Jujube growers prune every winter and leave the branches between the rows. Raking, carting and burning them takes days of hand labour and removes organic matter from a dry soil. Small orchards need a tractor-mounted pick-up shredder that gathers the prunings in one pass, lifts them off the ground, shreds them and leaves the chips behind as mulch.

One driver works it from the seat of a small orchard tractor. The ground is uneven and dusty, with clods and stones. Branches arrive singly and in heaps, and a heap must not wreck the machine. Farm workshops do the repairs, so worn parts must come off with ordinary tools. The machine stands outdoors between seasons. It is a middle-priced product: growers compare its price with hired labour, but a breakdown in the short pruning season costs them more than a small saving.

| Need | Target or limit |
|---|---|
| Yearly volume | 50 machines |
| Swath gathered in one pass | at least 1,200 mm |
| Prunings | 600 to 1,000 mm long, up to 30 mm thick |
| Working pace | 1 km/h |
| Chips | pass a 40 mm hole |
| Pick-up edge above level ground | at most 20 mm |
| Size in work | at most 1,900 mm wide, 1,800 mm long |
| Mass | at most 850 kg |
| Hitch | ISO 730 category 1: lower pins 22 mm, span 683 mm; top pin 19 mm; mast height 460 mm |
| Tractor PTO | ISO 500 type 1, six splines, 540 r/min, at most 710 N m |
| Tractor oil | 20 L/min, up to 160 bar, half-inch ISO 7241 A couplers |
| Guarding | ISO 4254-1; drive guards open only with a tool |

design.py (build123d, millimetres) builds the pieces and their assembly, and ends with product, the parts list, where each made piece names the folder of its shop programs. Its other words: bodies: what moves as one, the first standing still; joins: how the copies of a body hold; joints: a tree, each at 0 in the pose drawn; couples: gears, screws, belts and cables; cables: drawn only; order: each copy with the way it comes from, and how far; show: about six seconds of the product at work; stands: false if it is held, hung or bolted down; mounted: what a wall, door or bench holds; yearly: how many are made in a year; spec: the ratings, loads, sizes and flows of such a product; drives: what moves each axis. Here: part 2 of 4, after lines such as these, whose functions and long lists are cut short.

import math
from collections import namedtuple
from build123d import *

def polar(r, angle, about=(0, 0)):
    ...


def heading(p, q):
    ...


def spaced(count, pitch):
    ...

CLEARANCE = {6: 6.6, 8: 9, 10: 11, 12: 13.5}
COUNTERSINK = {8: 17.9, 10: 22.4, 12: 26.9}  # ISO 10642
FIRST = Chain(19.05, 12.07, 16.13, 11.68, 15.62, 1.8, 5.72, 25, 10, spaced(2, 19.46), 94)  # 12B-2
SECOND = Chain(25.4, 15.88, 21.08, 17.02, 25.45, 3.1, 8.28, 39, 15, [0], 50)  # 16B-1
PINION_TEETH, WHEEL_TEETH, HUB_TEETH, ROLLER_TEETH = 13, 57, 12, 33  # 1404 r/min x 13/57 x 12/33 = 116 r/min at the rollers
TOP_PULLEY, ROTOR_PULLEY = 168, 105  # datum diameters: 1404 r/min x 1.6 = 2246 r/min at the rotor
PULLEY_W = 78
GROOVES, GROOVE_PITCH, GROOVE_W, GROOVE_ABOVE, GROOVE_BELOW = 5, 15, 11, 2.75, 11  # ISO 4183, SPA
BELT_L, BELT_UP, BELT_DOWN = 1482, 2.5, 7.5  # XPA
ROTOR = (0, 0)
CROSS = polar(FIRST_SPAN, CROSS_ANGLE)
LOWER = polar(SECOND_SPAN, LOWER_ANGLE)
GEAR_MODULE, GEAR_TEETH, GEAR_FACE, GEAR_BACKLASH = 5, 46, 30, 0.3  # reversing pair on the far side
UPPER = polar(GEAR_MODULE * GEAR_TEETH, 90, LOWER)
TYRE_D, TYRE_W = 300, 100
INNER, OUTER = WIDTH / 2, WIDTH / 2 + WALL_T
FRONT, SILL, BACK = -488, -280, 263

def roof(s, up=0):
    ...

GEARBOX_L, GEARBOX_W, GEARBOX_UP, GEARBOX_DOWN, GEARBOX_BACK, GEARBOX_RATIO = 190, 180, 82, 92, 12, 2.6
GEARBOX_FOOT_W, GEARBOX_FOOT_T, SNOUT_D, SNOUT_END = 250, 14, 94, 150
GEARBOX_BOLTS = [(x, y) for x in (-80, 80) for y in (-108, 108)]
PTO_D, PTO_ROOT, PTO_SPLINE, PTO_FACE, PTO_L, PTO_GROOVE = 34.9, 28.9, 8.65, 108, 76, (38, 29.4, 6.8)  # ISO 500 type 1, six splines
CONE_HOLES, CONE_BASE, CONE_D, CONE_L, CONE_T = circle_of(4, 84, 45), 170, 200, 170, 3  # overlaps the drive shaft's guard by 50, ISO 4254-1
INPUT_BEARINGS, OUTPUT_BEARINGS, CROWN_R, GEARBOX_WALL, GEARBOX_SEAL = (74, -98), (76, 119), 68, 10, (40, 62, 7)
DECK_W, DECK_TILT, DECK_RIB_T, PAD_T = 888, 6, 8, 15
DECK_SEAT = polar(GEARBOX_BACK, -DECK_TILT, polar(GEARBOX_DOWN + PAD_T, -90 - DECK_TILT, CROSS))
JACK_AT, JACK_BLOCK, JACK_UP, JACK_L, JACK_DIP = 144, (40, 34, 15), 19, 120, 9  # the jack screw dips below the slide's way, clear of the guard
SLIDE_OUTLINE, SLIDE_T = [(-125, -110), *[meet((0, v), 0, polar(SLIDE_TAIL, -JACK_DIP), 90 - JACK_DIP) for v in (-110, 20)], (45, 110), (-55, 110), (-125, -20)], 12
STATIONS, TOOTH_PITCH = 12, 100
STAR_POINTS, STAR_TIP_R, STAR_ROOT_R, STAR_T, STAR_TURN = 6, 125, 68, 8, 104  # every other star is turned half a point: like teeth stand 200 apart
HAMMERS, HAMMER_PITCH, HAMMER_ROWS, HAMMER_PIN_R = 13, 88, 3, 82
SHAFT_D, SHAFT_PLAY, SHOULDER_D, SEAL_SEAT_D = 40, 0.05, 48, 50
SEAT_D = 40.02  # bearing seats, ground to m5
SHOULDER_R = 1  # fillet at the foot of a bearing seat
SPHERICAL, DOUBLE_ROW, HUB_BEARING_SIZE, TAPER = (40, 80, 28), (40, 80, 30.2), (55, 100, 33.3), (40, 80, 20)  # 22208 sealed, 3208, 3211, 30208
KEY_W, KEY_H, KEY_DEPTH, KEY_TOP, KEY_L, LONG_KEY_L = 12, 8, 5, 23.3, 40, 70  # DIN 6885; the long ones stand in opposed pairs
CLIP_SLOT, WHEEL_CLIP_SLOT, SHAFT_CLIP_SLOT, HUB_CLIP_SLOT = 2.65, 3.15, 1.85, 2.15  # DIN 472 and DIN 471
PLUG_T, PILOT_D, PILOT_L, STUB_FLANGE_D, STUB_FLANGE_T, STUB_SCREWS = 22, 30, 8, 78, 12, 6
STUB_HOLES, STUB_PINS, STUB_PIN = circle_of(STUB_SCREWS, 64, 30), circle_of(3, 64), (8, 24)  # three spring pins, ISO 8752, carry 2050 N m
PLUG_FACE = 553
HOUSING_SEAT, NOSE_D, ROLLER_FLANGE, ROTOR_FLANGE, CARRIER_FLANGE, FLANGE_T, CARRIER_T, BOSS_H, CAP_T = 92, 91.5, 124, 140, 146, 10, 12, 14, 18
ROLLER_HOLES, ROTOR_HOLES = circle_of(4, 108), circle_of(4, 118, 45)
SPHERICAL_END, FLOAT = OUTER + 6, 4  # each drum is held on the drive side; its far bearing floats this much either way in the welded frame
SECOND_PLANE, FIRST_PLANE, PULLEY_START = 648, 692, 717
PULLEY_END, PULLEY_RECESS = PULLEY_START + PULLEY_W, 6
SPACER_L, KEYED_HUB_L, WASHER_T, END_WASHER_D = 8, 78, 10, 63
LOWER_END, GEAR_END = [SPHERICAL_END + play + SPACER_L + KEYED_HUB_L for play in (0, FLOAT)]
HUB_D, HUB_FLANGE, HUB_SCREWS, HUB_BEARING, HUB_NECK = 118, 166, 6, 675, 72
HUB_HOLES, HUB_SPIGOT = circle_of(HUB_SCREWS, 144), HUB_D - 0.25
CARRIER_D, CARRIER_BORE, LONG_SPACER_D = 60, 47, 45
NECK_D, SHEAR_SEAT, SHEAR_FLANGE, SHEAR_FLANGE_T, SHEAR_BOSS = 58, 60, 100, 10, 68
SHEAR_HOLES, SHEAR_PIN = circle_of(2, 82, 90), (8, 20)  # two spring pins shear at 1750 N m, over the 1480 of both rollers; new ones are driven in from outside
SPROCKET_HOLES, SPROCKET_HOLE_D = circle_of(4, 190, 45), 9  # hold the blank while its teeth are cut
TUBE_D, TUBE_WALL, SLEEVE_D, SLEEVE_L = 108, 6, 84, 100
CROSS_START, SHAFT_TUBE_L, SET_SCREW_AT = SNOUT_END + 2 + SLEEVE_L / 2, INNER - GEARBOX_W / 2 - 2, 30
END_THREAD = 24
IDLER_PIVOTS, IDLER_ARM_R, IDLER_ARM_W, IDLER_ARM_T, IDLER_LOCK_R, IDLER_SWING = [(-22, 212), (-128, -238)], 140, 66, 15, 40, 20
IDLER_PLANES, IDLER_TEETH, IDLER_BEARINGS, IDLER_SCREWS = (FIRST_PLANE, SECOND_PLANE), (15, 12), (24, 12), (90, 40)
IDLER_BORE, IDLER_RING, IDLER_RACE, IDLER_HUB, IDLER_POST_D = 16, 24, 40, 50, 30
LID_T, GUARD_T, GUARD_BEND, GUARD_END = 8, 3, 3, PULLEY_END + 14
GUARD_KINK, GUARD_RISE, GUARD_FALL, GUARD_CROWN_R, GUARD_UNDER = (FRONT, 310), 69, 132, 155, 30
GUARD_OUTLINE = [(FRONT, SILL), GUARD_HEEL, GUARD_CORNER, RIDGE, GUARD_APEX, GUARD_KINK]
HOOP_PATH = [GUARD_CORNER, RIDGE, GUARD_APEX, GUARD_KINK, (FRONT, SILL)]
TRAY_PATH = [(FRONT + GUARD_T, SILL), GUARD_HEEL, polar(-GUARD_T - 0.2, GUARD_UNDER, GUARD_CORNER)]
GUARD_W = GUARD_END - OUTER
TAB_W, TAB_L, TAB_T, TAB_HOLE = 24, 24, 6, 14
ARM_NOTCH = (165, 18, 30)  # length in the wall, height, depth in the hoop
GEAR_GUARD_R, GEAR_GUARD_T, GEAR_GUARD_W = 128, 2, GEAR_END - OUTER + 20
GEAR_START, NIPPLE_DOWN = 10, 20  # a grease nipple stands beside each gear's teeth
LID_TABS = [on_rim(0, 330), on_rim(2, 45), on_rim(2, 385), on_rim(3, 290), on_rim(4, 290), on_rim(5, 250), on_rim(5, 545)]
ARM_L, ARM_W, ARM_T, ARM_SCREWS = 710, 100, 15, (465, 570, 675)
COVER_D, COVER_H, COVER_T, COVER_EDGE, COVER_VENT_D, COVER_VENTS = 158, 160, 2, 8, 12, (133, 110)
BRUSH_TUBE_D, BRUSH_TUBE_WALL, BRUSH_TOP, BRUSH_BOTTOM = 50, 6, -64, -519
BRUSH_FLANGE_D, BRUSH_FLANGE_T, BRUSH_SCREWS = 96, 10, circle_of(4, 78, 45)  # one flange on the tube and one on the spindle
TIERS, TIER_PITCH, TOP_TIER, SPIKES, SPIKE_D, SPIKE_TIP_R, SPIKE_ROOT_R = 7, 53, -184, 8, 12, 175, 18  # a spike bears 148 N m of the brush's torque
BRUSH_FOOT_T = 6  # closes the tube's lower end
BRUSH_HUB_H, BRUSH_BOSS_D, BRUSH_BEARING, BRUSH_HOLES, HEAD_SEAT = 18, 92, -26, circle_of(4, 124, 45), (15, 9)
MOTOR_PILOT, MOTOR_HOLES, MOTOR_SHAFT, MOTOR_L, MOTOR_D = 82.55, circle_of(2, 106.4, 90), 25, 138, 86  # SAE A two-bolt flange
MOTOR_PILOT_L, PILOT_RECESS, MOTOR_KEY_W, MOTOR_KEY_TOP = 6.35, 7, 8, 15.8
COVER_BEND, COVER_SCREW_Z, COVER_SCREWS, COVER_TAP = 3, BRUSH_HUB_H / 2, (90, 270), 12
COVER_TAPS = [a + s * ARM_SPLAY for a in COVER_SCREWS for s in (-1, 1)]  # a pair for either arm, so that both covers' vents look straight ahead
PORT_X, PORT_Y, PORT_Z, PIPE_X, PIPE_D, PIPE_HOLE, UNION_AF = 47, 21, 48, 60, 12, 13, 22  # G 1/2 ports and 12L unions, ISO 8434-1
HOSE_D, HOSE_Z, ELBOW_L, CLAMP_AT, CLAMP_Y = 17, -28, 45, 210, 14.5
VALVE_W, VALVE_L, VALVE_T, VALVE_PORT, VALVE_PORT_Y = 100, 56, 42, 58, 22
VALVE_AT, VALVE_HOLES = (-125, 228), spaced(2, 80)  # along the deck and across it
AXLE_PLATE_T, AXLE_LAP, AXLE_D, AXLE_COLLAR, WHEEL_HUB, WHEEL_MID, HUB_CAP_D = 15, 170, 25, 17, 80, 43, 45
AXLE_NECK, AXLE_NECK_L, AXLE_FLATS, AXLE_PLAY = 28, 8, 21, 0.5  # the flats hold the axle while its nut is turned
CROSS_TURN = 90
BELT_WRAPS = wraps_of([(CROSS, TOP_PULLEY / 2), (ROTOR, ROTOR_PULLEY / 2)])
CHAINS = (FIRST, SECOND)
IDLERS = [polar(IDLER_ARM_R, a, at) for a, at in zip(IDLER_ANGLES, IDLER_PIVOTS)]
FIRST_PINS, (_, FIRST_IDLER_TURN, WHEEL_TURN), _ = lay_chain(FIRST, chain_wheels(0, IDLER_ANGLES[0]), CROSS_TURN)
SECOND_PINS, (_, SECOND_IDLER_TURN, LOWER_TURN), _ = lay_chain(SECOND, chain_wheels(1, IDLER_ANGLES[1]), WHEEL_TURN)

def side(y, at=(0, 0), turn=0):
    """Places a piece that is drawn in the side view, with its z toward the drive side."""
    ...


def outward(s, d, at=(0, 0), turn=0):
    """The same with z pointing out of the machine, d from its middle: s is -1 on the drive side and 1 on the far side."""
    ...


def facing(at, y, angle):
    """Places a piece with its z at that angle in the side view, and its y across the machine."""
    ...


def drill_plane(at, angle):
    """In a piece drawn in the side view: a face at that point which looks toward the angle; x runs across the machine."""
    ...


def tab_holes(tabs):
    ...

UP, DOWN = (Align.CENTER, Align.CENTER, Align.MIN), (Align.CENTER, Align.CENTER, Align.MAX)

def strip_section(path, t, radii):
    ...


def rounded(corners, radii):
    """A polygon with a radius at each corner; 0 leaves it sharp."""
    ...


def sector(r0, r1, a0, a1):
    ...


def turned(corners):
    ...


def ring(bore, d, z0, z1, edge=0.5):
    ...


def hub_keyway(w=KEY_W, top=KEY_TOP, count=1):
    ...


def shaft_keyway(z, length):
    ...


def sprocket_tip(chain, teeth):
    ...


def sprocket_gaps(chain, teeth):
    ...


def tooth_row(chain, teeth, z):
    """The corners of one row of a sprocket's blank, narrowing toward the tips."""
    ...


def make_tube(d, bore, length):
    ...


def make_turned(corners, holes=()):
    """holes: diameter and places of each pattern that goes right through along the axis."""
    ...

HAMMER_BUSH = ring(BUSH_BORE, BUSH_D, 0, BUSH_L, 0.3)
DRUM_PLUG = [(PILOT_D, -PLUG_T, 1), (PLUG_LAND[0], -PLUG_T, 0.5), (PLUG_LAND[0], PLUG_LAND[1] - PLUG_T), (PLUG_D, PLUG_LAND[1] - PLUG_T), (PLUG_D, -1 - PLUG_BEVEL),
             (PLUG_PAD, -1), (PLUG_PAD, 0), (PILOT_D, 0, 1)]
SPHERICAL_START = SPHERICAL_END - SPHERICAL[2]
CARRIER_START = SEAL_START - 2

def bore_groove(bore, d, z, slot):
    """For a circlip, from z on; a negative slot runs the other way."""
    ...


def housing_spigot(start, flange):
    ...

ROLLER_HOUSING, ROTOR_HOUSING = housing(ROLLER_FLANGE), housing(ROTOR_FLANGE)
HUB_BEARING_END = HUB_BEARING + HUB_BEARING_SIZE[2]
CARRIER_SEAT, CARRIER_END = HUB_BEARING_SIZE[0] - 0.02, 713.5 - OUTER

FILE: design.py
# The rotor's housing on the drive side reaches out to carry the large chain wheel, so that the chains don't load the rotor's stub
WHEEL_CARRIER = [(SPHERICAL[1], CARRIER_START - OUTER, 0.7), *housing_spigot(CARRIER_START, CARRIER_FLANGE), (CARRIER_FLANGE, CARRIER_T, 1), (80, CARRIER_T),
                 (80, CARRIER_T + 4), (CARRIER_D, CARRIER_T + 14), (CARRIER_D, HUB_BEARING - OUTER), (CARRIER_SEAT, HUB_BEARING - OUTER),
                 *bore_groove(CARRIER_SEAT, 52, HUB_BEARING_END - OUTER, HUB_CLIP_SLOT), (CARRIER_SEAT, CARRIER_END, 1), (CARRIER_BORE, CARRIER_END, 0.5),
                 (CARRIER_BORE, SPHERICAL_END - OUTER + 2), (70, SPHERICAL_END - OUTER + 2), (70, SPHERICAL_END - OUTER), (SPHERICAL[1], SPHERICAL_END - OUTER),
                 *bore_groove(SPHERICAL[1], 83.5, SPHERICAL_START - OUTER, -CLIP_SLOT)]
ROLLER_CAP = [(54, -4.5, 0.5), (SPHERICAL[1] + 0.1, -4.5, 1), (SPHERICAL[1] + 0.1, 0), (84, 0, 0.5), (84, 3, 0.5), (72, 3), (72, 28, 2), (0, 28), (0, 12), (54, 12)]
ROTOR_CAP = [(HOUSING_SEAT + 0.2, 0, 0.5), (ROTOR_FLANGE, 0, 0.5), (ROTOR_FLANGE, CAP_T, 1), (0, CAP_T), (0, 12), (HOUSING_SEAT + 0.2, 12)]


def make_hammer_bush():
    return make_turned(HAMMER_BUSH)


def make_drum_plug():
    return make_turned(DRUM_PLUG, [(8, STUB_HOLES), (STUB_PIN[0], STUB_PINS)])


def make_roller_housing():
    return make_turned(ROLLER_HOUSING, [(CLEARANCE[8], ROLLER_HOLES)])


def make_rotor_housing():
    return make_turned(ROTOR_HOUSING, [(CLEARANCE[10], ROTOR_HOLES)])


def make_wheel_carrier():
    with BuildPart() as carrier:
        revolve(turned(WHEEL_CARRIER), Axis.Z)
        with Locations(*[(*p, CARRIER_T) for p in ROTOR_HOLES]):
            CounterSinkHole(CLEARANCE[10] / 2, COUNTERSINK[10] / 2, counter_sink_angle=90)
    return carrier.part


def make_roller_cap():
    return make_turned(ROLLER_CAP)


def make_rotor_cap():
    return make_turned(ROTOR_CAP, [(CLEARANCE[10], ROTOR_HOLES)])


def clip_groove(z):
    return bore_groove(SEAT_D, 37.5, z, SHAFT_CLIP_SLOT)


def hub_seat(start, end):
    """A shaft's end that takes keyed hubs; it stops short of them, so that the end washer clamps."""
    return [(SEAT_D, start), (SHAFT_D - SHAFT_PLAY, start + 1), (SHAFT_D - SHAFT_PLAY, end - 1, 1), (0, end - 1)]


def clipped_end(z):
    return [*clip_groove(z), (SEAT_D, z + 6, 1), (0, z + 6)]


def shaft_end(zero, shoulder, rest):
    """From a bearing's shoulder outward, measured from the shaft's own zero."""
    return [(c[0], c[1] - zero, *c[2:]) for c in [(SEAL_SEAT_D, shoulder, 1), (SEAT_D, shoulder), *rest]]


def stub(shoulder, rest):
    """A flanged stub shaft, measured from the face of its plug."""
    return [(0, -PILOT_L), (PILOT_D - 0.03, -PILOT_L, 1), (PILOT_D - 0.03, 0), (STUB_FLANGE_D, 0, 0.5), (STUB_FLANGE_D, STUB_FLANGE_T, 0.5), (SEAL_SEAT_D, STUB_FLANGE_T),
            *shaft_end(PLUG_FACE, shoulder, rest)]


PULLEY_SEAT_END, CROSS_BEARING_END = PULLEY_END - PULLEY_RECESS, SPHERICAL_END + SLIDE_T
GEAR_STUB = stub(SPHERICAL_START + FLOAT, hub_seat(SPHERICAL_END + FLOAT, GEAR_END))
SPROCKET_STUB = stub(SPHERICAL_START, hub_seat(SPHERICAL_END, LOWER_END))
IDLE_STUB = stub(SPHERICAL_START, clipped_end(SPHERICAL_END))
PULLEY_STUB = stub(SPHERICAL_START, hub_seat(SPHERICAL_END, PULLEY_SEAT_END))
ROTOR_STUB = stub(SPHERICAL_START + FLOAT, clipped_end(SPHERICAL_END + FLOAT))
GEAR_KEY_AT, LOWER_KEY_AT, PULLEY_KEY_AT, SLEEVE_KEY_AT = GEAR_END - 40, LOWER_END - 40, PULLEY_SEAT_END - 26, SLEEVE_L / 4
CROSS_SHAFT = [(0, 0), (SHAFT_D - SHAFT_PLAY, 0, 1), (SHAFT_D - SHAFT_PLAY, SLEEVE_L / 2), (SEAL_SEAT_D, SLEEVE_L / 2, 1),
               *shaft_end(CROSS_START, SPHERICAL_START + SLIDE_T, hub_seat(CROSS_BEARING_END, PULLEY_SEAT_END))]
CROSS_KEYS = [SLEEVE_KEY_AT, FIRST_PLANE - 8 - CROSS_START, PULLEY_KEY_AT - CROSS_START]


def shoulder_of(corners):
    return min(c[1] for c in corners if c[0] == SEAT_D)


def make_shaft(corners, keys=(), flanged=True, opposed=False):
    with BuildPart() as shaft:
        revolve(turned(corners), Axis.Z)
        fillet(shaft.edges().sort_by_distance((SEAT_D / 2, 0, shoulder_of(corners))).filter_by(GeomType.CIRCLE)[0], SHOULDER_R)
        if flanged:
            with Locations(*STUB_HOLES):
                Hole(CLEARANCE[8] / 2)
            with Locations(*STUB_PINS):
                Hole(STUB_PIN[0] / 2)
        for z, length in keys:
            for a in (0, 180)[:1 + opposed]:
                extrude(Rot(0, 0, a) * shaft_keyway(z, length), KEY_H, mode=Mode.SUBTRACT)
        if keys:
            with Locations((0, 0, corners[-1][1])):
                Hole(5, END_THREAD)
    return shaft.part


def make_gear_stub():
    return make_shaft(GEAR_STUB, [(GEAR_KEY_AT - PLUG_FACE, LONG_KEY_L)], opposed=True)


def make_sprocket_stub():
    return make_shaft(SPROCKET_STUB, [(LOWER_KEY_AT - PLUG_FACE, LONG_KEY_L)], opposed=True)


def make_idle_stub():
    return make_shaft(IDLE_STUB)


def make_pulley_stub():
    return make_shaft(PULLEY_STUB, [(PULLEY_KEY_AT - PLUG_FACE, KEY_L)])


def make_rotor_stub():
    return make_shaft(ROTOR_STUB)


def make_cross_shaft():
    return make_shaft(CROSS_SHAFT, [(z, KEY_L) for z in CROSS_KEYS], flanged=False)


# ---- Transmission
def make_keyed(corners, keys=1, holes=()):
    with BuildPart() as hub:
        revolve(turned(corners), Axis.Z)
        extrude(hub_keyway(count=keys), 2 * SLEEVE_L, both=True, mode=Mode.SUBTRACT)
        for d, places in holes:
            with Locations(*places):
                Hole(d / 2)
    return hub.part


def pulley(datum, angle):
    """z = 0 is the outer face, in which the end washer is sunk."""
    top, bottom = [GROOVE_W / 2 + h * math.tan(math.radians(angle / 2)) for h in (GROOVE_ABOVE, -GROOVE_BELOW)]
    d, root, recess = datum + 2 * GROOVE_ABOVE, datum - 2 * GROOVE_BELOW, END_WASHER_D + 2
    grooves = [c for z in spaced(GROOVES, GROOVE_PITCH)
               for c in ((d, z - PULLEY_W / 2 - top), (root, z - PULLEY_W / 2 - bottom), (root, z - PULLEY_W / 2 + bottom), (d, z - PULLEY_W / 2 + top))]
    return [(SHAFT_D, -PULLEY_W, 0.7), (d, -PULLEY_W, 0.5), *grooves, (d, 0, 0.5), (recess, 0, 0.5), (recess, -PULLEY_RECESS), (SHAFT_D, -PULLEY_RECESS, 0.7)]


TOP_PULLEY_SECTION, ROTOR_PULLEY_SECTION = pulley(TOP_PULLEY, 38), pulley(ROTOR_PULLEY, 34)
SUNK_HEAD = [(COUNTERSINK[10], WASHER_T), (CLEARANCE[10], WASHER_T - (COUNTERSINK[10] - CLEARANCE[10]) / 2)]
END_WASHER = [(CLEARANCE[10], 0), (END_WASHER_D, 0, 0.5), (END_WASHER_D, WASHER_T, 1), *SUNK_HEAD]
HUB_CAP = [(CLEARANCE[10], 0), (AXLE_D + 7, 0), (AXLE_D + 7, 2), (HUB_CAP_D, 2, 0.5), (HUB_CAP_D, WASHER_T, 1), *SUNK_HEAD]
PINION_START = CROSS_BEARING_END + SPACER_L - FIRST_PLANE


def toothed(chain, teeth, neck):
    return [c for z in chain.rows for c in ((neck, z - chain.tooth / 2), *tooth_row(chain, teeth, z), (neck, z + chain.tooth / 2))]


CROSS_PINION = [(SHAFT_D, PINION_START, 0.7), (NECK_D, PINION_START, 1), *toothed(FIRST, PINION_TEETH, NECK_D), (NECK_D, PULLEY_START - FIRST_PLANE, 1),
                (SHAFT_D, PULLEY_START - FIRST_PLANE, 0.7)]
HUB_WEB, HUB_NOSE = FIRST.rows[1] - FIRST.tooth / 2, SECOND_PLANE - FIRST_PLANE
HUB_FLOOR, HUB_SEAT_END, HUB_BORE = HUB_BEARING - FIRST_PLANE, PULLEY_START - 2.5 - FIRST_PLANE, HUB_BEARING_SIZE[1] - 0.02  # the turning outer ring is pressed in
WHEEL_HUB_SECTION = [(CARRIER_D + 2, HUB_NOSE - SECOND.tooth / 2, 0.5), *tooth_row(SECOND, HUB_TEETH, HUB_NOSE), (HUB_NECK, HUB_NOSE + SECOND.tooth / 2),
                     (HUB_NECK, HUB_FLOOR - 6), (HUB_SPIGOT, HUB_FLOOR - 6, 1), (HUB_SPIGOT, -HUB_WEB), (HUB_FLANGE, -HUB_WEB, 0.5), (HUB_FLANGE, HUB_WEB, 0.5),
                     (HUB_SPIGOT, HUB_WEB), (HUB_SPIGOT, HUB_SEAT_END, 1), (HUB_BORE, HUB_SEAT_END, 1),
                     *bore_groove(HUB_BORE, 103.5, HUB_BEARING_END - FIRST_PLANE + WHEEL_CLIP_SLOT, -WHEEL_CLIP_SLOT), (HUB_BORE, HUB_FLOOR), (90, HUB_FLOOR),
                     (88, HUB_FLOOR - 1), (CARRIER_D + 2, HUB_FLOOR - 1)]
LONG_SPACER = ring(SHAFT_D + 0.1, LONG_SPACER_D, 0, PULLEY_START - SPHERICAL_END, 0.3)
SHORT_SPACER = ring(SHAFT_D + 0.1, SHOULDER_D, 0, SPACER_L)
SHEAR_FACE, SHEAR_END = SECOND.tooth / 2 + SHEAR_FLANGE_T, LOWER_END - SECOND_PLANE
SHEAR_HUB = [(SHAFT_D, SHEAR_END - KEYED_HUB_L, 0.7), (SHEAR_SEAT - 0.05, SHEAR_END - KEYED_HUB_L, 1),
             *bore_groove(SHEAR_SEAT - 0.05, 57, -SECOND.tooth / 2 - HUB_CLIP_SLOT, HUB_CLIP_SLOT), (SHEAR_SEAT - 0.05, SECOND.tooth / 2),
             (SHEAR_FLANGE, SECOND.tooth / 2, 0.5), (SHEAR_FLANGE, SHEAR_FACE, 1), (SHEAR_BOSS, SHEAR_FACE), (SHEAR_BOSS, SHEAR_END, 1), (SHAFT_D, SHEAR_END, 0.7)]
GEAR_TIP = GEAR_MODULE * (GEAR_TEETH + 2)
GEAR_BLANK = [(SHAFT_D, 0, 0.7), (72, 0, 1), (72, GEAR_START), (GEAR_TIP, GEAR_START, 1), (GEAR_TIP, GEAR_START + GEAR_FACE, 1), (72, GEAR_START + GEAR_FACE),
              (72, KEYED_HUB_L, 1), (SHAFT_D, KEYED_HUB_L, 0.7)]


def idler_post(k):
    """Its nose bears on the bearings' inner ring alone."""
    end, bore = IDLER_PLANES[k] - IDLER_BEARINGS[k] / 2 - OUTER - IDLER_ARM_T, IDLER_BORE + 0.5
    return [(bore, 0, 0.5), (IDLER_POST_D, 0, 0.5), (IDLER_POST_D, end - 2, 0.5), (IDLER_RING, end - 2), (IDLER_RING, end, 0.3), (bore, end, 0.5)]


def make_idler_arm():
    with BuildPart() as arm:
        with BuildSketch():
            with Locations((IDLER_ARM_R / 2, 0)):
                SlotCenterToCenter(IDLER_ARM_R, IDLER_ARM_W)
            with BuildLine(mode=Mode.PRIVATE) as swing:
                CenterArc((0, 0), IDLER_LOCK_R, -IDLER_SWING, 2 * IDLER_SWING)
            SlotArc(swing.edge(), CLEARANCE[12], mode=Mode.SUBTRACT)
        extrude(amount=IDLER_ARM_T)
        for d, x in ((CLEARANCE[12], 0), (IDLER_BORE, IDLER_ARM_R)):
            with Locations((x, 0)):
                Hole(d / 2)
    return arm.part


def make_top_pulley():
    return make_keyed(TOP_PULLEY_SECTION)


def make_rotor_pulley():
    return make_keyed(ROTOR_PULLEY_SECTION)


def make_cross_pinion():
    with BuildPart() as pinion:
        add(make_keyed(CROSS_PINION))
        extrude(sprocket_gaps(FIRST, PINION_TEETH), FIRST.rows[1] + FIRST.tooth, both=True, mode=Mode.SUBTRACT)
    return pinion.part


def make_shear_hub():
    return make_keyed(SHEAR_HUB, 2, [(SHEAR_PIN[0], SHEAR_HOLES)])


def make_end_washer():
    return make_turned(END_WASHER)


def make_hub_cap():
    return make_turned(HUB_CAP)


def make_long_spacer():
    return make_turned(LONG_SPACER)


def make_short_spacer():
    return make_turned(SHORT_SPACER)


def make_long_idler_post():
    return make_turned(idler_post(0))


def make_short_idler_post():
    return make_turned(idler_post(1))


def make_chain_wheel_hub():
    """Runs free on its carrier: the large wheel turns it, and its own teeth drive the lower roller."""
    with BuildPart() as hub:
        revolve(turned(WHEEL_HUB_SECTION), Axis.Z)
        with BuildSketch(Plane.XY.offset(HUB_NOSE)):
            add(sprocket_gaps(SECOND, HUB_TEETH))
        extrude(amount=SECOND.tooth / 2 + 1, both=True, mode=Mode.SUBTRACT)
        with Locations(*HUB_HOLES):
            Hole(CLEARANCE[8] / 2)
    return hub.part


def make_wheel_plate(outer):
    with BuildPart() as plate:
        with BuildSketch():
            Circle(sprocket_tip(FIRST, WHEEL_TEETH) / 2)
            add(sprocket_gaps(FIRST, WHEEL_TEETH), mode=Mode.SUBTRACT)
            Circle(HUB_D / 2, mode=Mode.SUBTRACT)
        extrude(amount=FIRST.tooth)
        with Locations((0, 0, FIRST.tooth)), Locations(*HUB_HOLES):
            if outer:
                CounterSinkHole(CLEARANCE[8] / 2, COUNTERSINK[8] / 2, counter_sink_angle=90)
            else:
                Hole(4)
    return plate.part


def make_outer_wheel_plate():
    return make_wheel_plate(True)


def make_inner_wheel_plate():
    return make_wheel_plate(False)


def make_roller_sprocket():
    with BuildPart() as sprocket:
        with BuildSketch():
            Circle(sprocket_tip(SECOND, ROLLER_TEETH) / 2)
            add(sprocket_gaps(SECOND, ROLLER_TEETH), mode=Mode.SUBTRACT)
        extrude(amount=SECOND.tooth)
        for d, places in ((SHEAR_SEAT, [(0, 0)]), (SHEAR_PIN[0], SHEAR_HOLES), (SPROCKET_HOLE_D, SPROCKET_HOLES)):
            with Locations(*places):
                Hole(d / 2)
    return sprocket.part


def make_gear():
    """Involute teeth of 20 degrees, one centred on +x."""
    pitch = GEAR_MODULE * GEAR_TEETH / 2
    base, root = pitch * math.cos(math.radians(20)), pitch - 1.25 * GEAR_MODULE
    involute = lambda r: math.degrees(math.tan(math.acos(base / r)) - math.acos(base / r))
    half = lambda r: 90 / GEAR_TEETH - math.degrees(GEAR_BACKLASH / 2 / pitch) + involute(pitch) - involute(r)
    radii = [root + k * (GEAR_TIP / 2 + 0.2 - root) / 4 for k in range(5)]
    with BuildPart() as gear:
        revolve(turned(GEAR_BLANK), Axis.Z)
        with BuildSketch(mode=Mode.PRIVATE) as gap:
            with BuildLine():
                flanks = [[polar(r, s * (180 / GEAR_TEETH - half(r))) for r in radii] for s in (-1, 1)]
                for flank in flanks:
                    Spline(*flank)
                ThreePointArc(flanks[0][0], (root, 0), flanks[1][0])
                Polyline(flanks[0][-1], (GEAR_TIP / 2 + 2, 0), flanks[1][-1])
            make_face()
        with BuildSketch():
            with PolarLocations(0, GEAR_TEETH, 180 / GEAR_TEETH):
                add(gap.sketch)
            add(hub_keyway(count=2))
        extrude(amount=KEYED_HUB_L, dir=(0, 0, 1), mode=Mode.SUBTRACT)
    return gear.part


def make_shaft_tube():
    with BuildPart() as tube:
        add(make_tube(TUBE_D, TUBE_D - 2 * TUBE_WALL, SHAFT_TUBE_L))
        with Locations(drill_plane((TUBE_D / 2, 0), 0) * Pos(SET_SCREW_AT, 0)):
            Hole(4, 2 * TUBE_WALL)
    return tube.part


# ---- Guards
def guard_face():
    return rounded(GUARD_OUTLINE, (0, GUARD_BEND + GUARD_T, 0, GUARD_BEND + GUARD_T, GUARD_CROWN_R + GUARD_T, GUARD_BEND + GUARD_T))


NOTCH_MID = roof(0, ARM_NOTCH[1] / 2)[1] - 0.5


def make_guard_hoop():
    with BuildPart() as hoop:
        extrude(strip_section(HOOP_PATH, GUARD_T, [GUARD_BEND, GUARD_CROWN_R, GUARD_BEND]), GUARD_W, dir=(0, 0, 1))
        with Locations((FRONT, NOTCH_MID)):
            Box(4 * GUARD_T, ARM_NOTCH[1], 2 * ARM_NOTCH[2], mode=Mode.SUBTRACT)
    return hoop.part


def make_guard_tray():
    with BuildPart() as tray:
        extrude(strip_section(TRAY_PATH, GUARD_T, [GUARD_BEND]), GUARD_W, dir=(0, 0, 1))
    return tray.part


def make_tab(d):
    with BuildPart() as tab:
        extrude(rounded([(0, -TAB_W / 2), (TAB_L, -TAB_W / 2), (TAB_L, TAB_W / 2), (0, TAB_W / 2)], (0, 8, 8, 0)), TAB_T)
        with Locations((TAB_HOLE, 0)):
            Hole(d / 2)
    return tab.part


def make_guard_foot():
    return make_tab(7)


def make_lid_tab():
    return make_tab(6)


def make_guard_lid():
    with BuildPart() as lid:
        extrude(guard_face(), LID_T)
        with Locations(*tab_holes(LID_TABS)):
            Hole(4)
    return lid.part


NIPPLE_Z = GEAR_GUARD_W + OUTER - (GEAR_END - KEYED_HUB_L + GEAR_START + GEAR_FACE / 2)
NIPPLE_SEAT = drill_plane((GEAR_GUARD_R + GEAR_GUARD_T, -NIPPLE_DOWN), 0) * Pos(NIPPLE_Z, 0)


def make_gear_guard_rim():
    """Half of the rim, round the upper gear."""
    leg = (UPPER[1] - LOWER[1]) / 2
    with BuildPart() as rim:
        with BuildSketch():
            add(sector(GEAR_GUARD_R, GEAR_GUARD_R + GEAR_GUARD_T, 0, 180))
            with GridLocations(2 * GEAR_GUARD_R + GEAR_GUARD_T, 0, 2, 1):
                Rectangle(GEAR_GUARD_T, leg, align=(Align.CENTER, Align.MAX))
        extrude(amount=GEAR_GUARD_W, dir=(0, 0, 1))
        with Locations(NIPPLE_SEAT):
            Hole(CLEARANCE[6] / 2, GEAR_GUARD_T)
    return rim.part


def make_gear_guard_lid():
    with BuildPart() as lid:
        with BuildSketch():
            SlotCenterToCenter(UPPER[1] - LOWER[1], 2 * GEAR_GUARD_R + GEAR_GUARD_T, rotation=90)
        extrude(amount=GEAR_GUARD_T)
    return lid.part


# ---- Brushes and wheels
PIPES = [(PIPE_X, -PORT_Y), (PIPE_X, PORT_Y)]
BRUSH_CLIP = BRUSH_BEARING + DOUBLE_ROW[2]
BRUSH_HUB = [(70, BRUSH_BEARING - 3), (BRUSH_BOSS_D - 0.3, BRUSH_BEARING - 3, 1), (BRUSH_BOSS_D - 0.3, 0), (COVER_D - 2 * COVER_T - 0.4, 0, 0.5),
             (COVER_D - 2 * COVER_T - 0.4, BRUSH_HUB_H, 1), (MOTOR_PILOT + 0.05, BRUSH_HUB_H, 0.5),
             (MOTOR_PILOT + 0.05, BRUSH_HUB_H - PILOT_RECESS), (DOUBLE_ROW[1], BRUSH_HUB_H - PILOT_RECESS, 0.5),
             *bore_groove(DOUBLE_ROW[1], 83.5, BRUSH_CLIP + CLIP_SLOT, -CLIP_SLOT), (DOUBLE_ROW[1], BRUSH_BEARING), (70, BRUSH_BEARING)]
SPINDLE_TOP, SPINDLE_END, SPINDLE_BORE_END = BRUSH_HUB_H - PILOT_RECESS - 1, BRUSH_TOP - 20, -40
BRUSH_SPIGOT = BRUSH_TUBE_D - 2 * BRUSH_TUBE_WALL - 0.4  # in cold-drawn tube
SPINDLE = [(33, SPINDLE_END, 0.5), (BRUSH_SPIGOT, SPINDLE_END, 1), (BRUSH_SPIGOT, BRUSH_TOP + BRUSH_FLANGE_T), (BRUSH_FLANGE_D, BRUSH_TOP + BRUSH_FLANGE_T, 1),
           (BRUSH_FLANGE_D, BRUSH_TOP + 2 * BRUSH_FLANGE_T, 1), (BRUSH_TUBE_D, BRUSH_TOP + 2 * BRUSH_FLANGE_T), (BRUSH_TUBE_D, BRUSH_BEARING, 0.5),
           (SEAT_D, BRUSH_BEARING), *clip_groove(BRUSH_CLIP), (SEAT_D, SPINDLE_TOP, 1), (MOTOR_SHAFT, SPINDLE_TOP, 0.7), (MOTOR_SHAFT, SPINDLE_BORE_END),
           (33, SPINDLE_BORE_END)]
COVER_PATH = [(0, COVER_H), (COVER_D / 2 - COVER_EDGE, COVER_H), (COVER_D / 2, COVER_H - COVER_EDGE), (COVER_D / 2, 0)]
TIER_HEIGHTS = [TOP_TIER - k * TIER_PITCH for k in range(TIERS)]
SPIKE_ANGLES = [360 * k / SPIKES for k in range(SPIKES)]

AXLE_THREAD_L = AXLE_PLATE_T + 31
AXLE_SECTION = [(0, -AXLE_THREAD_L), (20, -AXLE_THREAD_L, 1.5), (20, -AXLE_NECK_L), (AXLE_NECK, -AXLE_NECK_L, 1), (AXLE_NECK, 0), (HUB_CAP_D, 0, 0.5),
                (HUB_CAP_D, AXLE_COLLAR - 3, 1), (AXLE_D + 7, AXLE_COLLAR - 3), (AXLE_D + 7, AXLE_COLLAR, 0.5),
                (AXLE_D - 0.03, AXLE_COLLAR), (AXLE_D - 0.03, AXLE_COLLAR + WHEEL_HUB - 1, 1), (0, AXLE_COLLAR + WHEEL_HUB - 1)]


def make_brush_arm():
    with BuildPart() as arm:
        with BuildSketch() as outline:
            Circle(COVER_D / 2)
            Rectangle(ARM_L, ARM_W, align=(Align.MIN, Align.CENTER))
            fillet([v for v in outline.vertices() if abs(v.Y) > 1], 10)
            Circle(BRUSH_BOSS_D / 2, mode=Mode.SUBTRACT)
        extrude(amount=ARM_T)
        with Locations(*BRUSH_HOLES, (CLAMP_AT, 0)):
            Hole(4)
        with Locations(*PIPES):
            Hole(PIPE_HOLE / 2)
        with Locations(*[(x, 0, ARM_T) for x in ARM_SCREWS]):
            CounterSinkHole(CLEARANCE[12] / 2, COUNTERSINK[12] / 2, counter_sink_angle=90)
    return arm.part


def make_brush_hub():
    with BuildPart() as hub:
        revolve(turned(BRUSH_HUB), Axis.Z)
        with Locations((0, 0, BRUSH_HUB_H)):
            with Locations(*BRUSH_HOLES):
                CounterBoreHole(CLEARANCE[8] / 2, HEAD_SEAT[0] / 2, HEAD_SEAT[1])
            with Locations(*MOTOR_HOLES):
                Hole(6)
            with Locations(*PIPES):
                Hole(PIPE_HOLE / 2)
        with Locations(*[drill_plane(polar(COVER_D / 2 - COVER_T, a), a) * Pos(COVER_SCREW_Z, 0) for a in COVER_TAPS]):
            Hole(3, COVER_TAP)
    return hub.part


def make_spindle():
    with BuildPart() as spindle:
        revolve(turned(SPINDLE), Axis.Z)
        extrude(hub_keyway(MOTOR_KEY_W, MOTOR_KEY_TOP), -SPINDLE_END, both=True, mode=Mode.SUBTRACT)
        with Locations(*BRUSH_SCREWS):
            Hole(4)
    return spindle.part


def make_brush_flange():
    """Stands on the tube's upper end."""
    return make_turned(ring(BRUSH_TUBE_D - 2 * BRUSH_TUBE_WALL, BRUSH_FLANGE_D, 0, BRUSH_FLANGE_T), [(CLEARANCE[8], BRUSH_SCREWS)])


def make_brush_tube():
    with BuildPart() as tube:
        add(make_tube(BRUSH_TUBE_D, BRUSH_TUBE_D - 2 * BRUSH_TUBE_WALL, BRUSH_TOP - BRUSH_BOTTOM))
        with Locations(*[drill_plane(polar(BRUSH_TUBE_D / 2, a), a) * Pos(z - BRUSH_BOTTOM, 0) for a in SPIKE_ANGLES for z in TIER_HEIGHTS]):
            Hole(SPIKE_D / 2 + 0.1, BRUSH_TUBE_WALL + 2)
    return tube.part


def make_brush_foot():
    with BuildPart() as foot:
        with BuildSketch():
            Circle(BRUSH_SPIGOT / 2)
        extrude(amount=BRUSH_FOOT_T)
    return foot.part


def make_spike():
    with BuildPart() as spike:
        with BuildSketch():
            Circle(SPIKE_D / 2)
        extrude(amount=SPIKE_TIP_R - SPIKE_ROOT_R)
    return spike.part


def make_motor_cover():
    with BuildPart() as cover:
        with BuildSketch(Plane.XZ):
            add(strip_section(COVER_PATH[::-1], COVER_T, [COVER_BEND] * 2))
        revolve(axis=Axis.Z)
        for d, places in ((COVER_VENT_D, [(180, z) for z in COVER_VENTS]), (CLEARANCE[6], [(a, COVER_SCREW_Z) for a in COVER_SCREWS])):
            with Locations(*[drill_plane(polar(COVER_D / 2, a), a) * Pos(z, 0) for a, z in places]):
                Hole(d / 2, 3 * COVER_T)
    return cover.part


def make_axle():
    with BuildPart() as axle:
        revolve(turned(AXLE_SECTION), Axis.Z)
        with GridLocations(0, AXLE_FLATS + AXLE_NECK, 1, 2):
            Box(AXLE_NECK, AXLE_NECK, AXLE_NECK_L, align=DOWN, mode=Mode.SUBTRACT)
        with Locations((0, 0, AXLE_SECTION[-1][1])):
            Hole(5, END_THREAD)
    return axle.part


# ---- Bought parts
HEXAGONS = {6: (10, 4), 8: (13, 5.3), 10: (16, 6.4), 12: (18, 7.5), 16: (24, 10), 20: (30, 12.5)}
CAP_HEADS = {6: 10, 8: 13, 12: 18}
SOCKETS = {"ISO4762": {6: 5, 8: 6, 12: 10}, "ISO7380": {6: 4, 8: 5}, "ISO10642": {8: 5, 10: 6, 12: 8}, "ISO4026": {8: 4}}
PANE_WASHER_T = 1.6


def make_screw(standard, d, length):
    head = {"ISO4762": [(d, 0), (CAP_HEADS.get(d), 0), (CAP_HEADS.get(d), d, d / 10), (0, d)],
            "ISO7380": [(d, 0), (1.75 * d, 0), (1.75 * d, 0.1 * d), (1.4 * d, 0.35 * d), (0.8 * d, 0.55 * d), (0, 0.55 * d)],
            "ISO10642": [(d, -0.62 * d), (2.24 * d, 0), (0, 0)], "ISO4017": [(d, 0), (0, 0)], "ISO4026": [(d, 0), (0, 0)]}[standard]
    with BuildPart() as screw:
        revolve(turned([(0, -length), (d, -length, 0.6), *head]), Axis.Z)
        with BuildSketch(Plane.XY.offset(head[-1][1])):
            RegularPolygon((SOCKETS[standard][d] if standard in SOCKETS else HEXAGONS[d][0]) / 2, 6, major_radius=False)
        if standard in SOCKETS:
            extrude(amount=-0.45 * d, mode=Mode.SUBTRACT)
        else:
            extrude(amount=HEXAGONS[d][1])
    return screw.part


def make_thin_nut(d):
    """ISO 4035."""
    with BuildPart() as nut:
        with BuildSketch():
            RegularPolygon(HEXAGONS[d][0] / 2, 6, major_radius=False)
        extrude(amount=d / 2)
        Hole(d / 2)
    return nut.part


def make_grease_nipple():
    """DIN 71412 A, M6."""
    with BuildPart() as nipple:
        revolve(turned([(2.5, -5.5), (6, -5.5, 0.6), (6, 3), (4.9, 4.4), (4.9, 5.8), (6.5, 6.8), (6.5, 7.9), (3.2, 10.5), (0, 10.5), (0, 3), (2.5, 3)]), Axis.Z)
        with BuildSketch():
            RegularPolygon(3.5, 6, major_radius=False)
            Circle(1.25, mode=Mode.SUBTRACT)
        extrude(amount=3)
    return nipple.part


def make_spring_pin(d, length):
    with BuildPart() as pin:
        revolve(turned([(d - 3, -length), (d, -length, 0.8), (d, 0, 0.8), (d - 3, 0)]), Axis.Z)
        Box(1, d, length, align=(Align.CENTER, Align.MAX, Align.MAX), mode=Mode.SUBTRACT)
    return pin.part


def make_washer(bore, d, t):
    return make_turned(ring(bore, d, 0, t, 0.1))


def make_lock_nut(d):
    """ISO 7040."""
    flats, high = HEXAGONS[d][0], {10: 8.4, 12: 10.8, 16: 14.8, 20: 18}[d]
    with BuildPart() as nut:
        with BuildSketch():
            RegularPolygon(flats / 2, 6, major_radius=False)
        extrude(amount=high)
        with Locations((0, 0, high)):
            Cone(0.47 * flats, 0.4 * flats, 0.3 * d, align=UP)
        Hole(d / 2)
    return nut.part


def make_bearing_ring(sizes, inner):
    """The outer ring carries the rolling elements and both seals."""
    bore, d, w = sizes
    split_d, race_d = bore + 0.32 * (d - bore), bore + 0.72 * (d - bore)
    track = [(split_d, 0.3 * w), (split_d - 3, 0.3 * w + 1), (split_d - 3, 0.7 * w - 1), (split_d, 0.7 * w)]
    if inner:
        return make_turned([(bore, 0, 1.1), (split_d, 0), *track, (split_d, w), (bore, w, 1.1)])
    return make_turned([(split_d + 0.1, 0.8), (race_d, 0.8), (race_d, 0), (d, 0, 0.8), (d, w, 0.8), (race_d, w), (race_d, w - 0.8), (split_d + 0.1, w - 0.8),
                        *[(t + 0.1, z + math.copysign(0.15, w / 2 - z)) for t, z in track[::-1]]])


def make_lip_seal(bore, d, w):
    """The rubber jacket is 0.3 over its seat, and the lip 1 under its shaft."""
    return make_turned([(bore, 0), (d + 0.3, 0, 0.5), (d + 0.3, w, 0.5), (d - 2, w), (d - 2, 2), (bore + 5, 2), (bore + 5, w - 0.5), (bore + 3, w - 0.5),
                        (bore - 1, w - 2), (bore + 3, 1.5)])


def make_circlip(groove, t, band):
    """DIN 471 where the band lies outside the groove's diameter; DIN 472, with a negative band, where it lies inside."""
    with BuildPart() as clip:
        with BuildSketch():
            add(sector(groove / 2, groove / 2 + band, 8, 352))
            with Locations(*[polar(groove / 2 + 0.75 * band, a) for a in (13, -13)]):
                Circle(0.6 * abs(band))
                Circle(1.1, mode=Mode.SUBTRACT)
        extrude(amount=t, dir=(0, 0, 1))
    return clip.part


def make_key(length):
    with BuildPart() as key:
        with BuildSketch():
            SlotOverall(length, KEY_W)
        extrude(amount=KEY_H)
    return key.part


def make_chain(chain, pins):
    steps = list(zip(pins, pins[1:] + pins[:1]))
    half, inner_t = chain.rows[-1] + chain.link_w / 2, (chain.link_w - chain.inside) / 2
    with BuildPart() as loop:
        for first, layers in ((0, [(z + s * chain.inside / 2, s * inner_t) for z in chain.rows for s in (-1, 1)]), (1, [(half, chain.plate_t), (-half, -chain.plate_t)])):
            with BuildSketch(mode=Mode.PRIVATE) as plates:
                with Locations(*[Location(((p[0] + q[0]) / 2, (p[1] + q[1]) / 2, 0), heading(p, q)) for p, q in steps[first::2]]):
                    SlotCenterToCenter(chain.pitch, chain.plate_h - 1.5 * first)
            for z, t in layers:
                extrude(Pos(0, 0, z) * plates.sketch, t)
        with Locations(*pins):
            Cylinder(chain.roller / 2, 2 * half)
            Cylinder(chain.pin_d / 2, 2 * chain.rows[-1] + chain.pin_l)
    return loop.part


def make_belt():
    """In the side view."""
    flank, (centre, r, on, _) = math.tan(math.radians(19)), BELT_WRAPS[0]
    arcs = [[polar(radius, a + (b - a) * k / 2, at) for k in range(3)] for at, radius, a, b in BELT_WRAPS]
    with BuildPart() as belt:
        with BuildLine() as pitch_line:
            for arc, after in zip(arcs, arcs[1:] + arcs[:1]):
                ThreePointArc(*arc)
                Line(arc[2], after[0])
        with BuildSketch(Plane(origin=(*polar(r, on, centre), 0), x_dir=(*polar(1, on), 0), z_dir=(*polar(1, on - 90), 0))):
            Polygon(*[(h, s * (GROOVE_W / 2 + h * flank)) for h, s in ((-BELT_DOWN, -1), (BELT_UP, -1), (BELT_UP, 1), (-BELT_DOWN, 1))], align=None)
        sweep(path=pitch_line.wire())
    return belt.part


def make_idler_bearings(k):
    """z = 0 is the middle."""
    w = IDLER_BEARINGS[k] / 2
    half = [(IDLER_RACE - 4, 2), (IDLER_RACE, 2), (IDLER_RACE, w - 0.5), (IDLER_RING, w - 0.5), (IDLER_RING, w), (IDLER_BORE + 0.2, w)]
    return make_turned([*half, *[(d, -z) for d, z in half[::-1]]])


def make_idler_sprocket(k):
    chain, teeth = CHAINS[k], IDLER_TEETH[k]
    w = chain.rows[-1] + chain.tooth / 2
    bore = [(IDLER_RACE + 0.1, w), (IDLER_RACE + 0.1, 1.9), (IDLER_RACE - 3.9, 1.9)]
    with BuildPart() as sprocket:
        revolve(turned([*toothed(chain, teeth, IDLER_HUB)[1:-1], *bore, *[(d, -z) for d, z in bore[::-1]]]), Axis.Z)
        extrude(sprocket_gaps(chain, teeth), w + 1, both=True, mode=Mode.SUBTRACT)
    return sprocket.part


SLEEVE_SCREW = drill_plane((-SLEEVE_D / 2, 0), 180) * Pos(SLEEVE_L - SLEEVE_KEY_AT, 0)


def make_sleeve():
    """Gear coupling: its crowned hub rocks in the sleeve, so the cross shaft need not stand in line with the gearbox."""
    with BuildPart() as sleeve:
        add(make_keyed(ring(SHAFT_D, SLEEVE_D, 0, SLEEVE_L, 1)))
        with Locations(SLEEVE_SCREW):
            Hole(4, SLEEVE_D / 2)
    return sleeve.part


# Bevel gearbox: x along the input toward the rear, y up, z along the output.
INPUT = Plane(origin=(0, 0, 0), x_dir=(0, 1, 0), z_dir=(-1, 0, 0))


def make_gearbox_case():
    with BuildPart() as case:
        with Locations((GEARBOX_BACK, (GEARBOX_UP - GEARBOX_DOWN) / 2)):
            Box(GEARBOX_L, GEARBOX_UP + GEARBOX_DOWN, GEARBOX_W)
            Box(*[v - 2 * GEARBOX_WALL for v in (GEARBOX_L, GEARBOX_UP + GEARBOX_DOWN, GEARBOX_W)], mode=Mode.SUBTRACT)
        with Locations((GEARBOX_BACK, -GEARBOX_DOWN)):
            Box(GEARBOX_L, GEARBOX_FOOT_T, GEARBOX_FOOT_W, align=(Align.CENTER, Align.MIN, Align.CENTER))
        for plane, starts, end, d in ((Plane.XY, OUTPUT_BEARINGS, SNOUT_END, SNOUT_D), (INPUT, INPUT_BEARINGS[:1], PTO_FACE, 104)):
            with Locations(plane.offset(starts[0] - 2)):
                Cylinder(d / 2, end - starts[0] + 2, align=UP)
                Cylinder(GEARBOX_SEAL[1] / 2, end, align=UP, mode=Mode.SUBTRACT)
        with Locations(INPUT.offset(INPUT_BEARINGS[1])):
            Cylinder(52, TAPER[2], align=UP)
        with Locations(*[Plane.XY.offset(z) for z in OUTPUT_BEARINGS], *[INPUT.offset(z) for z in INPUT_BEARINGS]):
            Cylinder(TAPER[1] / 2, TAPER[2], align=UP, mode=Mode.SUBTRACT)
        with Locations(Location((40, 55, -GEARBOX_W / 2), (180, 0, 0)), Location((GEARBOX_BACK + GEARBOX_L / 2, -60, -60), (0, 90, 0))):
            Cylinder(10, 10, align=UP)  # breather and level plug
        with Locations(*[drill_plane((GEARBOX_BACK + x, -GEARBOX_DOWN), -90) * Pos(y, 0) for x, y in GEARBOX_BOLTS]):
            Hole(CLEARANCE[12] / 2, GEARBOX_FOOT_T)
        with Locations(*[INPUT.offset(PTO_FACE) * Pos(*p) for p in CONE_HOLES]):
            Hole(3, 12)
    return case.part


def bevel(r, back, face):
    """The pitch cone of a bevel wheel of radius r, whose large end lies back from the apex."""
    return [(SHAFT_D, back * (1 - face)), (2 * r * (1 - face) - 0.6, back * (1 - face) + 0.3), (2 * r - 0.6, back + 0.3)]


def make_gearbox_input():
    back = CROWN_R / GEARBOX_RATIO
    with BuildPart() as shaft:
        revolve(turned([(0, INPUT_BEARINGS[1] + 1), (SHAFT_D, INPUT_BEARINGS[1] + 1), *bevel(CROWN_R, back, 0.3), (2 * CROWN_R - 8, back + 10), (64, back + 10),
                        (64, back + 30), (SHAFT_D, back + 30),
                        (SHAFT_D, PTO_FACE + 2), (PTO_ROOT, PTO_FACE + 2), (PTO_ROOT, PTO_FACE + PTO_L), (0, PTO_FACE + PTO_L)]), Axis.Z)
        with BuildSketch(Plane.XY.offset(PTO_FACE + 2)):
            with PolarLocations(0, 3, angular_range=180):
                Rectangle(2 * PTO_D, PTO_SPLINE)
            Circle(PTO_D / 2, mode=Mode.INTERSECT)
        extrude(amount=PTO_L - 4)
        with Locations((0, 0, PTO_FACE + PTO_L - PTO_GROOVE[0])):  # for the yoke's lock pin
            Torus(PTO_GROOVE[1] / 2 + PTO_GROOVE[2], PTO_GROOVE[2], mode=Mode.SUBTRACT)
    return shaft.part


def make_gearbox_output():
    r, end = CROWN_R / GEARBOX_RATIO, CROSS_START - 2
    with BuildPart() as shaft:
        revolve(turned([(0, 0.7 * CROWN_R), *bevel(r, CROWN_R, 0.3)[1:], (SHAFT_D, CROWN_R + 4), (SHAFT_D, SNOUT_END + 1), (SHAFT_D - SHAFT_PLAY, SNOUT_END + 2),
                        (SHAFT_D - SHAFT_PLAY, end, 1), (0, end)]), Axis.Z)
        extrude(shaft_keyway(CROSS_START - SLEEVE_KEY_AT, KEY_L), KEY_H, mode=Mode.SUBTRACT)
    return shaft.part


def make_pto_cone():
    return make_turned([(64, 0), (CONE_BASE, 0), (CONE_D, CONE_L), (CONE_D - 2 * CONE_T, CONE_L), (CONE_BASE - 2 * CONE_T, CONE_T), (64, CONE_T)],
                       [(CLEARANCE[6], CONE_HOLES)])


def make_motor():
    """Orbital motor: its flange stands on z = 0 and its ports face +x."""
    with BuildPart() as motor:
        with BuildSketch():
            Circle(48)
            with Locations(*MOTOR_HOLES):
                Circle(13)
            Polygon(*[(sx * x, sy * y) for sx, sy, order in ((1, -1, -1), (1, 1, 1), (-1, 1, -1), (-1, -1, 1)) for x, y in ((36, 31), (10, 61))[::order]], align=None)
        extrude(amount=14)
        Cylinder(MOTOR_D / 2, MOTOR_L - 6, align=UP)
        Cylinder(MOTOR_PILOT / 2, MOTOR_PILOT_L, align=DOWN)
        with Locations((0, 0, PORT_Z)):
            Box(PORT_X, 2 * PORT_Y + 32, 40, align=(Align.MIN, Align.CENTER, Align.CENTER))
        with Locations((0, 0, MOTOR_L - 6)), PolarLocations(32, 7):
            Cylinder(6, 6, align=UP)
        with Locations((0, 0, -4)):
            Cylinder(17.55, 70, align=UP, mode=Mode.SUBTRACT)
        Cylinder(MOTOR_SHAFT / 2 + 0.05, MOTOR_PILOT_L, align=DOWN, mode=Mode.SUBTRACT)
        with Locations(*MOTOR_HOLES):
            Hole(CLEARANCE[12] / 2)
        with Locations(*[Location((PORT_X, y, PORT_Z), (0, 90, 0)) for y in (-PORT_Y, PORT_Y)]):
            Cylinder(20.955 / 2, 15, align=DOWN, mode=Mode.SUBTRACT)
    return motor.part


def make_motor_shaft():
    with BuildPart() as shaft:
        revolve(turned([(0, -54), (MOTOR_SHAFT - 0.02, -54, 1), (MOTOR_SHAFT - 0.02, -3.5), (35, -3.5), (35, 65.5), (0, 65.5)]), Axis.Z)
        with BuildSketch(Plane(origin=(0, 0, -30), x_dir=(0, 0, 1), z_dir=(1, 0, 0))):
            SlotOverall(32, MOTOR_KEY_W)
        extrude(amount=MOTOR_KEY_TOP - 0.3)
    return shaft.part


PIPE_END = HOSE_Z + 2 - BRUSH_HUB_H - PORT_Z


def make_port_pipe():
    """A G 1/2 banjo on the motor's port, with a pipe down through hub and arm."""
    with BuildPart() as pipe:
        with Locations(Rot(0, 90, 0)):
            Cylinder(14, 20, align=UP)
            Cylinder(20.955 / 2, 12, align=DOWN)
        with Locations((PIPE_X - PORT_X, 0, 0)):
            Cylinder(PIPE_D / 2, -PIPE_END, align=DOWN)
            Cylinder(4.5, -PIPE_END, align=DOWN, mode=Mode.SUBTRACT)
        with Locations(Location((PIPE_X - PORT_X + 4.5, 0, 0), (0, 90, 0))):
            Cylinder(5, 30, align=DOWN, mode=Mode.SUBTRACT)
    return pipe.part


def make_hose_elbow():
    with BuildPart() as elbow:
        with BuildSketch(Plane.XY.offset(-10)):
            RegularPolygon(UNION_AF / 2, 6, major_radius=False, rotation=30)
        extrude(amount=22)
        with Locations(Rot(0, 90, 0)):
            Cylinder(10, ELBOW_L, align=UP)
            Cylinder(4.5, ELBOW_L, align=UP, mode=Mode.SUBTRACT)
        Cylinder(PIPE_D / 2, 12, align=UP, mode=Mode.SUBTRACT)
    return elbow.part


CLAMP_H = 2 * (-HOSE_Z - ARM_T)


def make_hose_clamp():
    with BuildPart() as clamp:
        Box(30, 2 * CLAMP_Y + 24, CLAMP_H, align=UP)
        Hole(CLEARANCE[8] / 2)
        with Locations(*[Location((0, y, CLAMP_H / 2), (0, 90, 0)) for y in (-CLAMP_Y, CLAMP_Y)]):
            Hole(HOSE_D / 2 + 0.2)
    return clamp.part


def make_valve():
    """Flow control and relief valve: z = 0 lies on the deck; the motors' hoses leave at -x, the tractor's at +x."""
    with BuildPart() as valve:
        Box(VALVE_L, VALVE_W, VALVE_T, align=UP)
        with Locations(*[Location((0, y, VALVE_T / 2), (0, 90, 0)) for y in (-VALVE_PORT_Y, VALVE_PORT_Y)]):
            Cylinder(10, 2 * VALVE_PORT)
        with Locations((0, 0, VALVE_T)):
            Cylinder(16, 22, align=UP)
        with Locations(*[(0, y) for y in VALVE_HOLES]):
            Hole(CLEARANCE[8] / 2)
    return valve.part


HOSE_PLUG_L = 50


def make_hose_plug():
    """ISO 7241 A, half inch: the nose points down from z = 0, and the hose leaves at the top."""
    with BuildPart() as plug:
        revolve(turned([(0, -24), (20.5, -24, 2), *bore_groove(20.5, 17.5, -14, 4), (20.5, 0), (22, 0), (22, HOSE_PLUG_L, 1), (0, HOSE_PLUG_L)]), Axis.Z)
        with BuildSketch():
            RegularPolygon(13.5, 6, major_radius=False)
        extrude(amount=18)
    return plug.part


def make_wheel_rim():
    face = [(208, 42), (196, 42), (190, 37), (178, 37), (172, 33), (152, 33), (148, 36), (52.1, 36)]
    with BuildPart() as rim:
        revolve(turned([(d, WHEEL_MID + z) for d, z in [(52.1, -42), (60, -42), (60, 33), (146, 33), (150, 30), (186, 30), (186, -39), (196, -42), (208, -42), (208, -39),
                                                        (192, -37), (192, 35), (198, 39), (208, 39), *face]]), Axis.Z)
    return rim.part


def make_wheel_bearings():
    """Two 6205 bearings and the spacer tube between their inner rings."""
    return make_turned([(AXLE_D, 0, 0.5), (33, 0), (33, 1), (52, 1), (52, 16), (33, 16), (33, WHEEL_HUB - 16), (52, WHEEL_HUB - 16), (52, WHEEL_HUB - 1),
                        (33, WHEEL_HUB - 1), (33, WHEEL_HUB), (AXLE_D, WHEEL_HUB, 0.5)])


def make_tyre():
    half = [(192, 34), (209, 38), (209, 43), (236, TYRE_W / 2), (268, TYRE_W / 2), (290, 43), (298, 28), (TYRE_D, 10)]
    with BuildPart() as tyre:
        with BuildSketch(Plane.XZ) as section:
            Polygon(*[(d / 2, WHEEL_MID + s * z) for s in (-1, 1) for d, z in half[::-s]], align=None)
            fillet([v for v in section.vertices() if v.X > 110], 14)
            with Locations(*[(TYRE_D / 2, WHEEL_MID + z) for z in (-14, 14)]):
                Rectangle(14, 6, mode=Mode.SUBTRACT)
        revolve(axis=Axis.Z)
        for z, w, start, depth in ((-34, 34, 0, 11), (34, 34, 0, 11), (0, 24, 7.5, 7)):
            with Locations((0, 0, WHEEL_MID + z)), PolarLocations(TYRE_D / 2, 24, start + 3.75):
                Box(2 * depth, 13, w + 2, mode=Mode.SUBTRACT)
    return tyre.part


# ---- Places of the copies
NEAR, FAR = SIDES = (-1, 1)
TOOTH_YS, STAR_YS = spaced(STATIONS, TOOTH_PITCH), spaced(STATIONS - 1, TOOTH_PITCH)
HAMMER_AT = [(y, 90 + 360 / HAMMER_ROWS * (k % HAMMER_ROWS)) for k, y in enumerate(spaced(HAMMERS, HAMMER_PITCH))]
FLIP = Rot(180, 0, 0)
star_places = [side(y + STAR_T / 2, UPPER, STAR_TURN + k * 180 / STAR_POINTS) for k, y in enumerate(STAR_YS)]
star_halves = [place * Rot(0, 0, a) for place in star_places for a in (0, 180)]
hammer_places = [side(y, polar(HAMMER_PIN_R, a), a) for y, a in HAMMER_AT]
hammer_bolts = [hammer_places[0] * FLIP, *hammer_places[1:]]  # the bolt beside the near wall draws inward
ROTOR_TURN, GEAR_TURNS = 90, (90, 270 + 180 / GEAR_TEETH)
# Drum ends: lower near, lower far, upper near, upper far, rotor near, rotor far.
ENDS = [(NEAR, LOWER, LOWER_TURN), (FAR, LOWER, GEAR_TURNS[0]), (NEAR, UPPER, 0), (FAR, UPPER, GEAR_TURNS[1]), (NEAR, ROTOR, ROTOR_TURN), (FAR, ROTOR, ROTOR_TURN)]
plug_places = [outward(s, PLUG_FACE, axis, turn) for s, axis, turn in ENDS]
slide = outward(NEAR, OUTER, CROSS, -DECK_TILT)
jack = slide * Rot(0, 0, -JACK_DIP) * Plane(origin=(JACK_AT, 0, 0), x_dir=(0, 1, 0), z_dir=(1, 0, 0)).location
roller_seats = [outward(s, OUTER, axis) for s, axis, _ in ENDS[:4]]
carrier, rotor_seats = outward(NEAR, OUTER), [outward(FAR, OUTER), slide * Pos(0, 0, SLIDE_T)]
drum_bearings = [outward(s, SPHERICAL_START + FLOAT * (s == FAR), axis) for s, axis, _ in ENDS]
spherical_places = [*drum_bearings[4:], outward(NEAR, SPHERICAL_START + SLIDE_T, CROSS), *drum_bearings[:4]]
deck_place = lambda s, y=0: facing(polar(s, -DECK_TILT, DECK_SEAT), y, 90 - DECK_TILT)
gearbox = side(0, CROSS, -DECK_TILT)
pto = gearbox * INPUT.location
cross = side(0, CROSS, CROSS_TURN)
taper_places = [pto * Pos(0, 0, z) for z in INPUT_BEARINGS] + [gearbox * Pos(0, 0, z) for z in OUTPUT_BEARINGS]
large_wheel = outward(NEAR, FIRST_PLANE, ROTOR, WHEEL_TURN)
hub_bearing_end = outward(NEAR, HUB_BEARING_END)
shear_hub = outward(NEAR, SECOND_PLANE, LOWER, LOWER_TURN)
gear_places = [outward(FAR, GEAR_END - KEYED_HUB_L, axis, turn) for axis, turn in zip((LOWER, UPPER), GEAR_TURNS)]
spacer_places = [place * Pos(0, 0, SPHERICAL[2]) for place in (spherical_places[2], drum_bearings[0], drum_bearings[1], drum_bearings[3])]
washer_places = [outward(NEAR, PULLEY_SEAT_END), outward(NEAR, LOWER_END, LOWER), outward(FAR, GEAR_END, LOWER), outward(FAR, GEAR_END, UPPER),
                 outward(NEAR, PULLEY_SEAT_END, CROSS)]
key_on = lambda z: Plane(origin=(SHAFT_D / 2 - KEY_DEPTH, 0, z), x_dir=(0, 0, 1), z_dir=(1, 0, 0)).location
key_places = [cross * key_on(CROSS_START - SLEEVE_KEY_AT), *[cross * key_on(CROSS_START + z) for z in CROSS_KEYS], plug_places[4] * key_on(PULLEY_KEY_AT - PLUG_FACE)]
long_key_places = [plug_places[k] * Rot(0, 0, a) * key_on(at - PLUG_FACE) for k, at in ((0, LOWER_KEY_AT), (1, GEAR_KEY_AT), (3, GEAR_KEY_AT)) for a in (0, 180)]
idlers = [outward(NEAR, d, at, turn) for d, at, turn in zip(IDLER_PLANES, IDLERS, (FIRST_IDLER_TURN, SECOND_IDLER_TURN))]
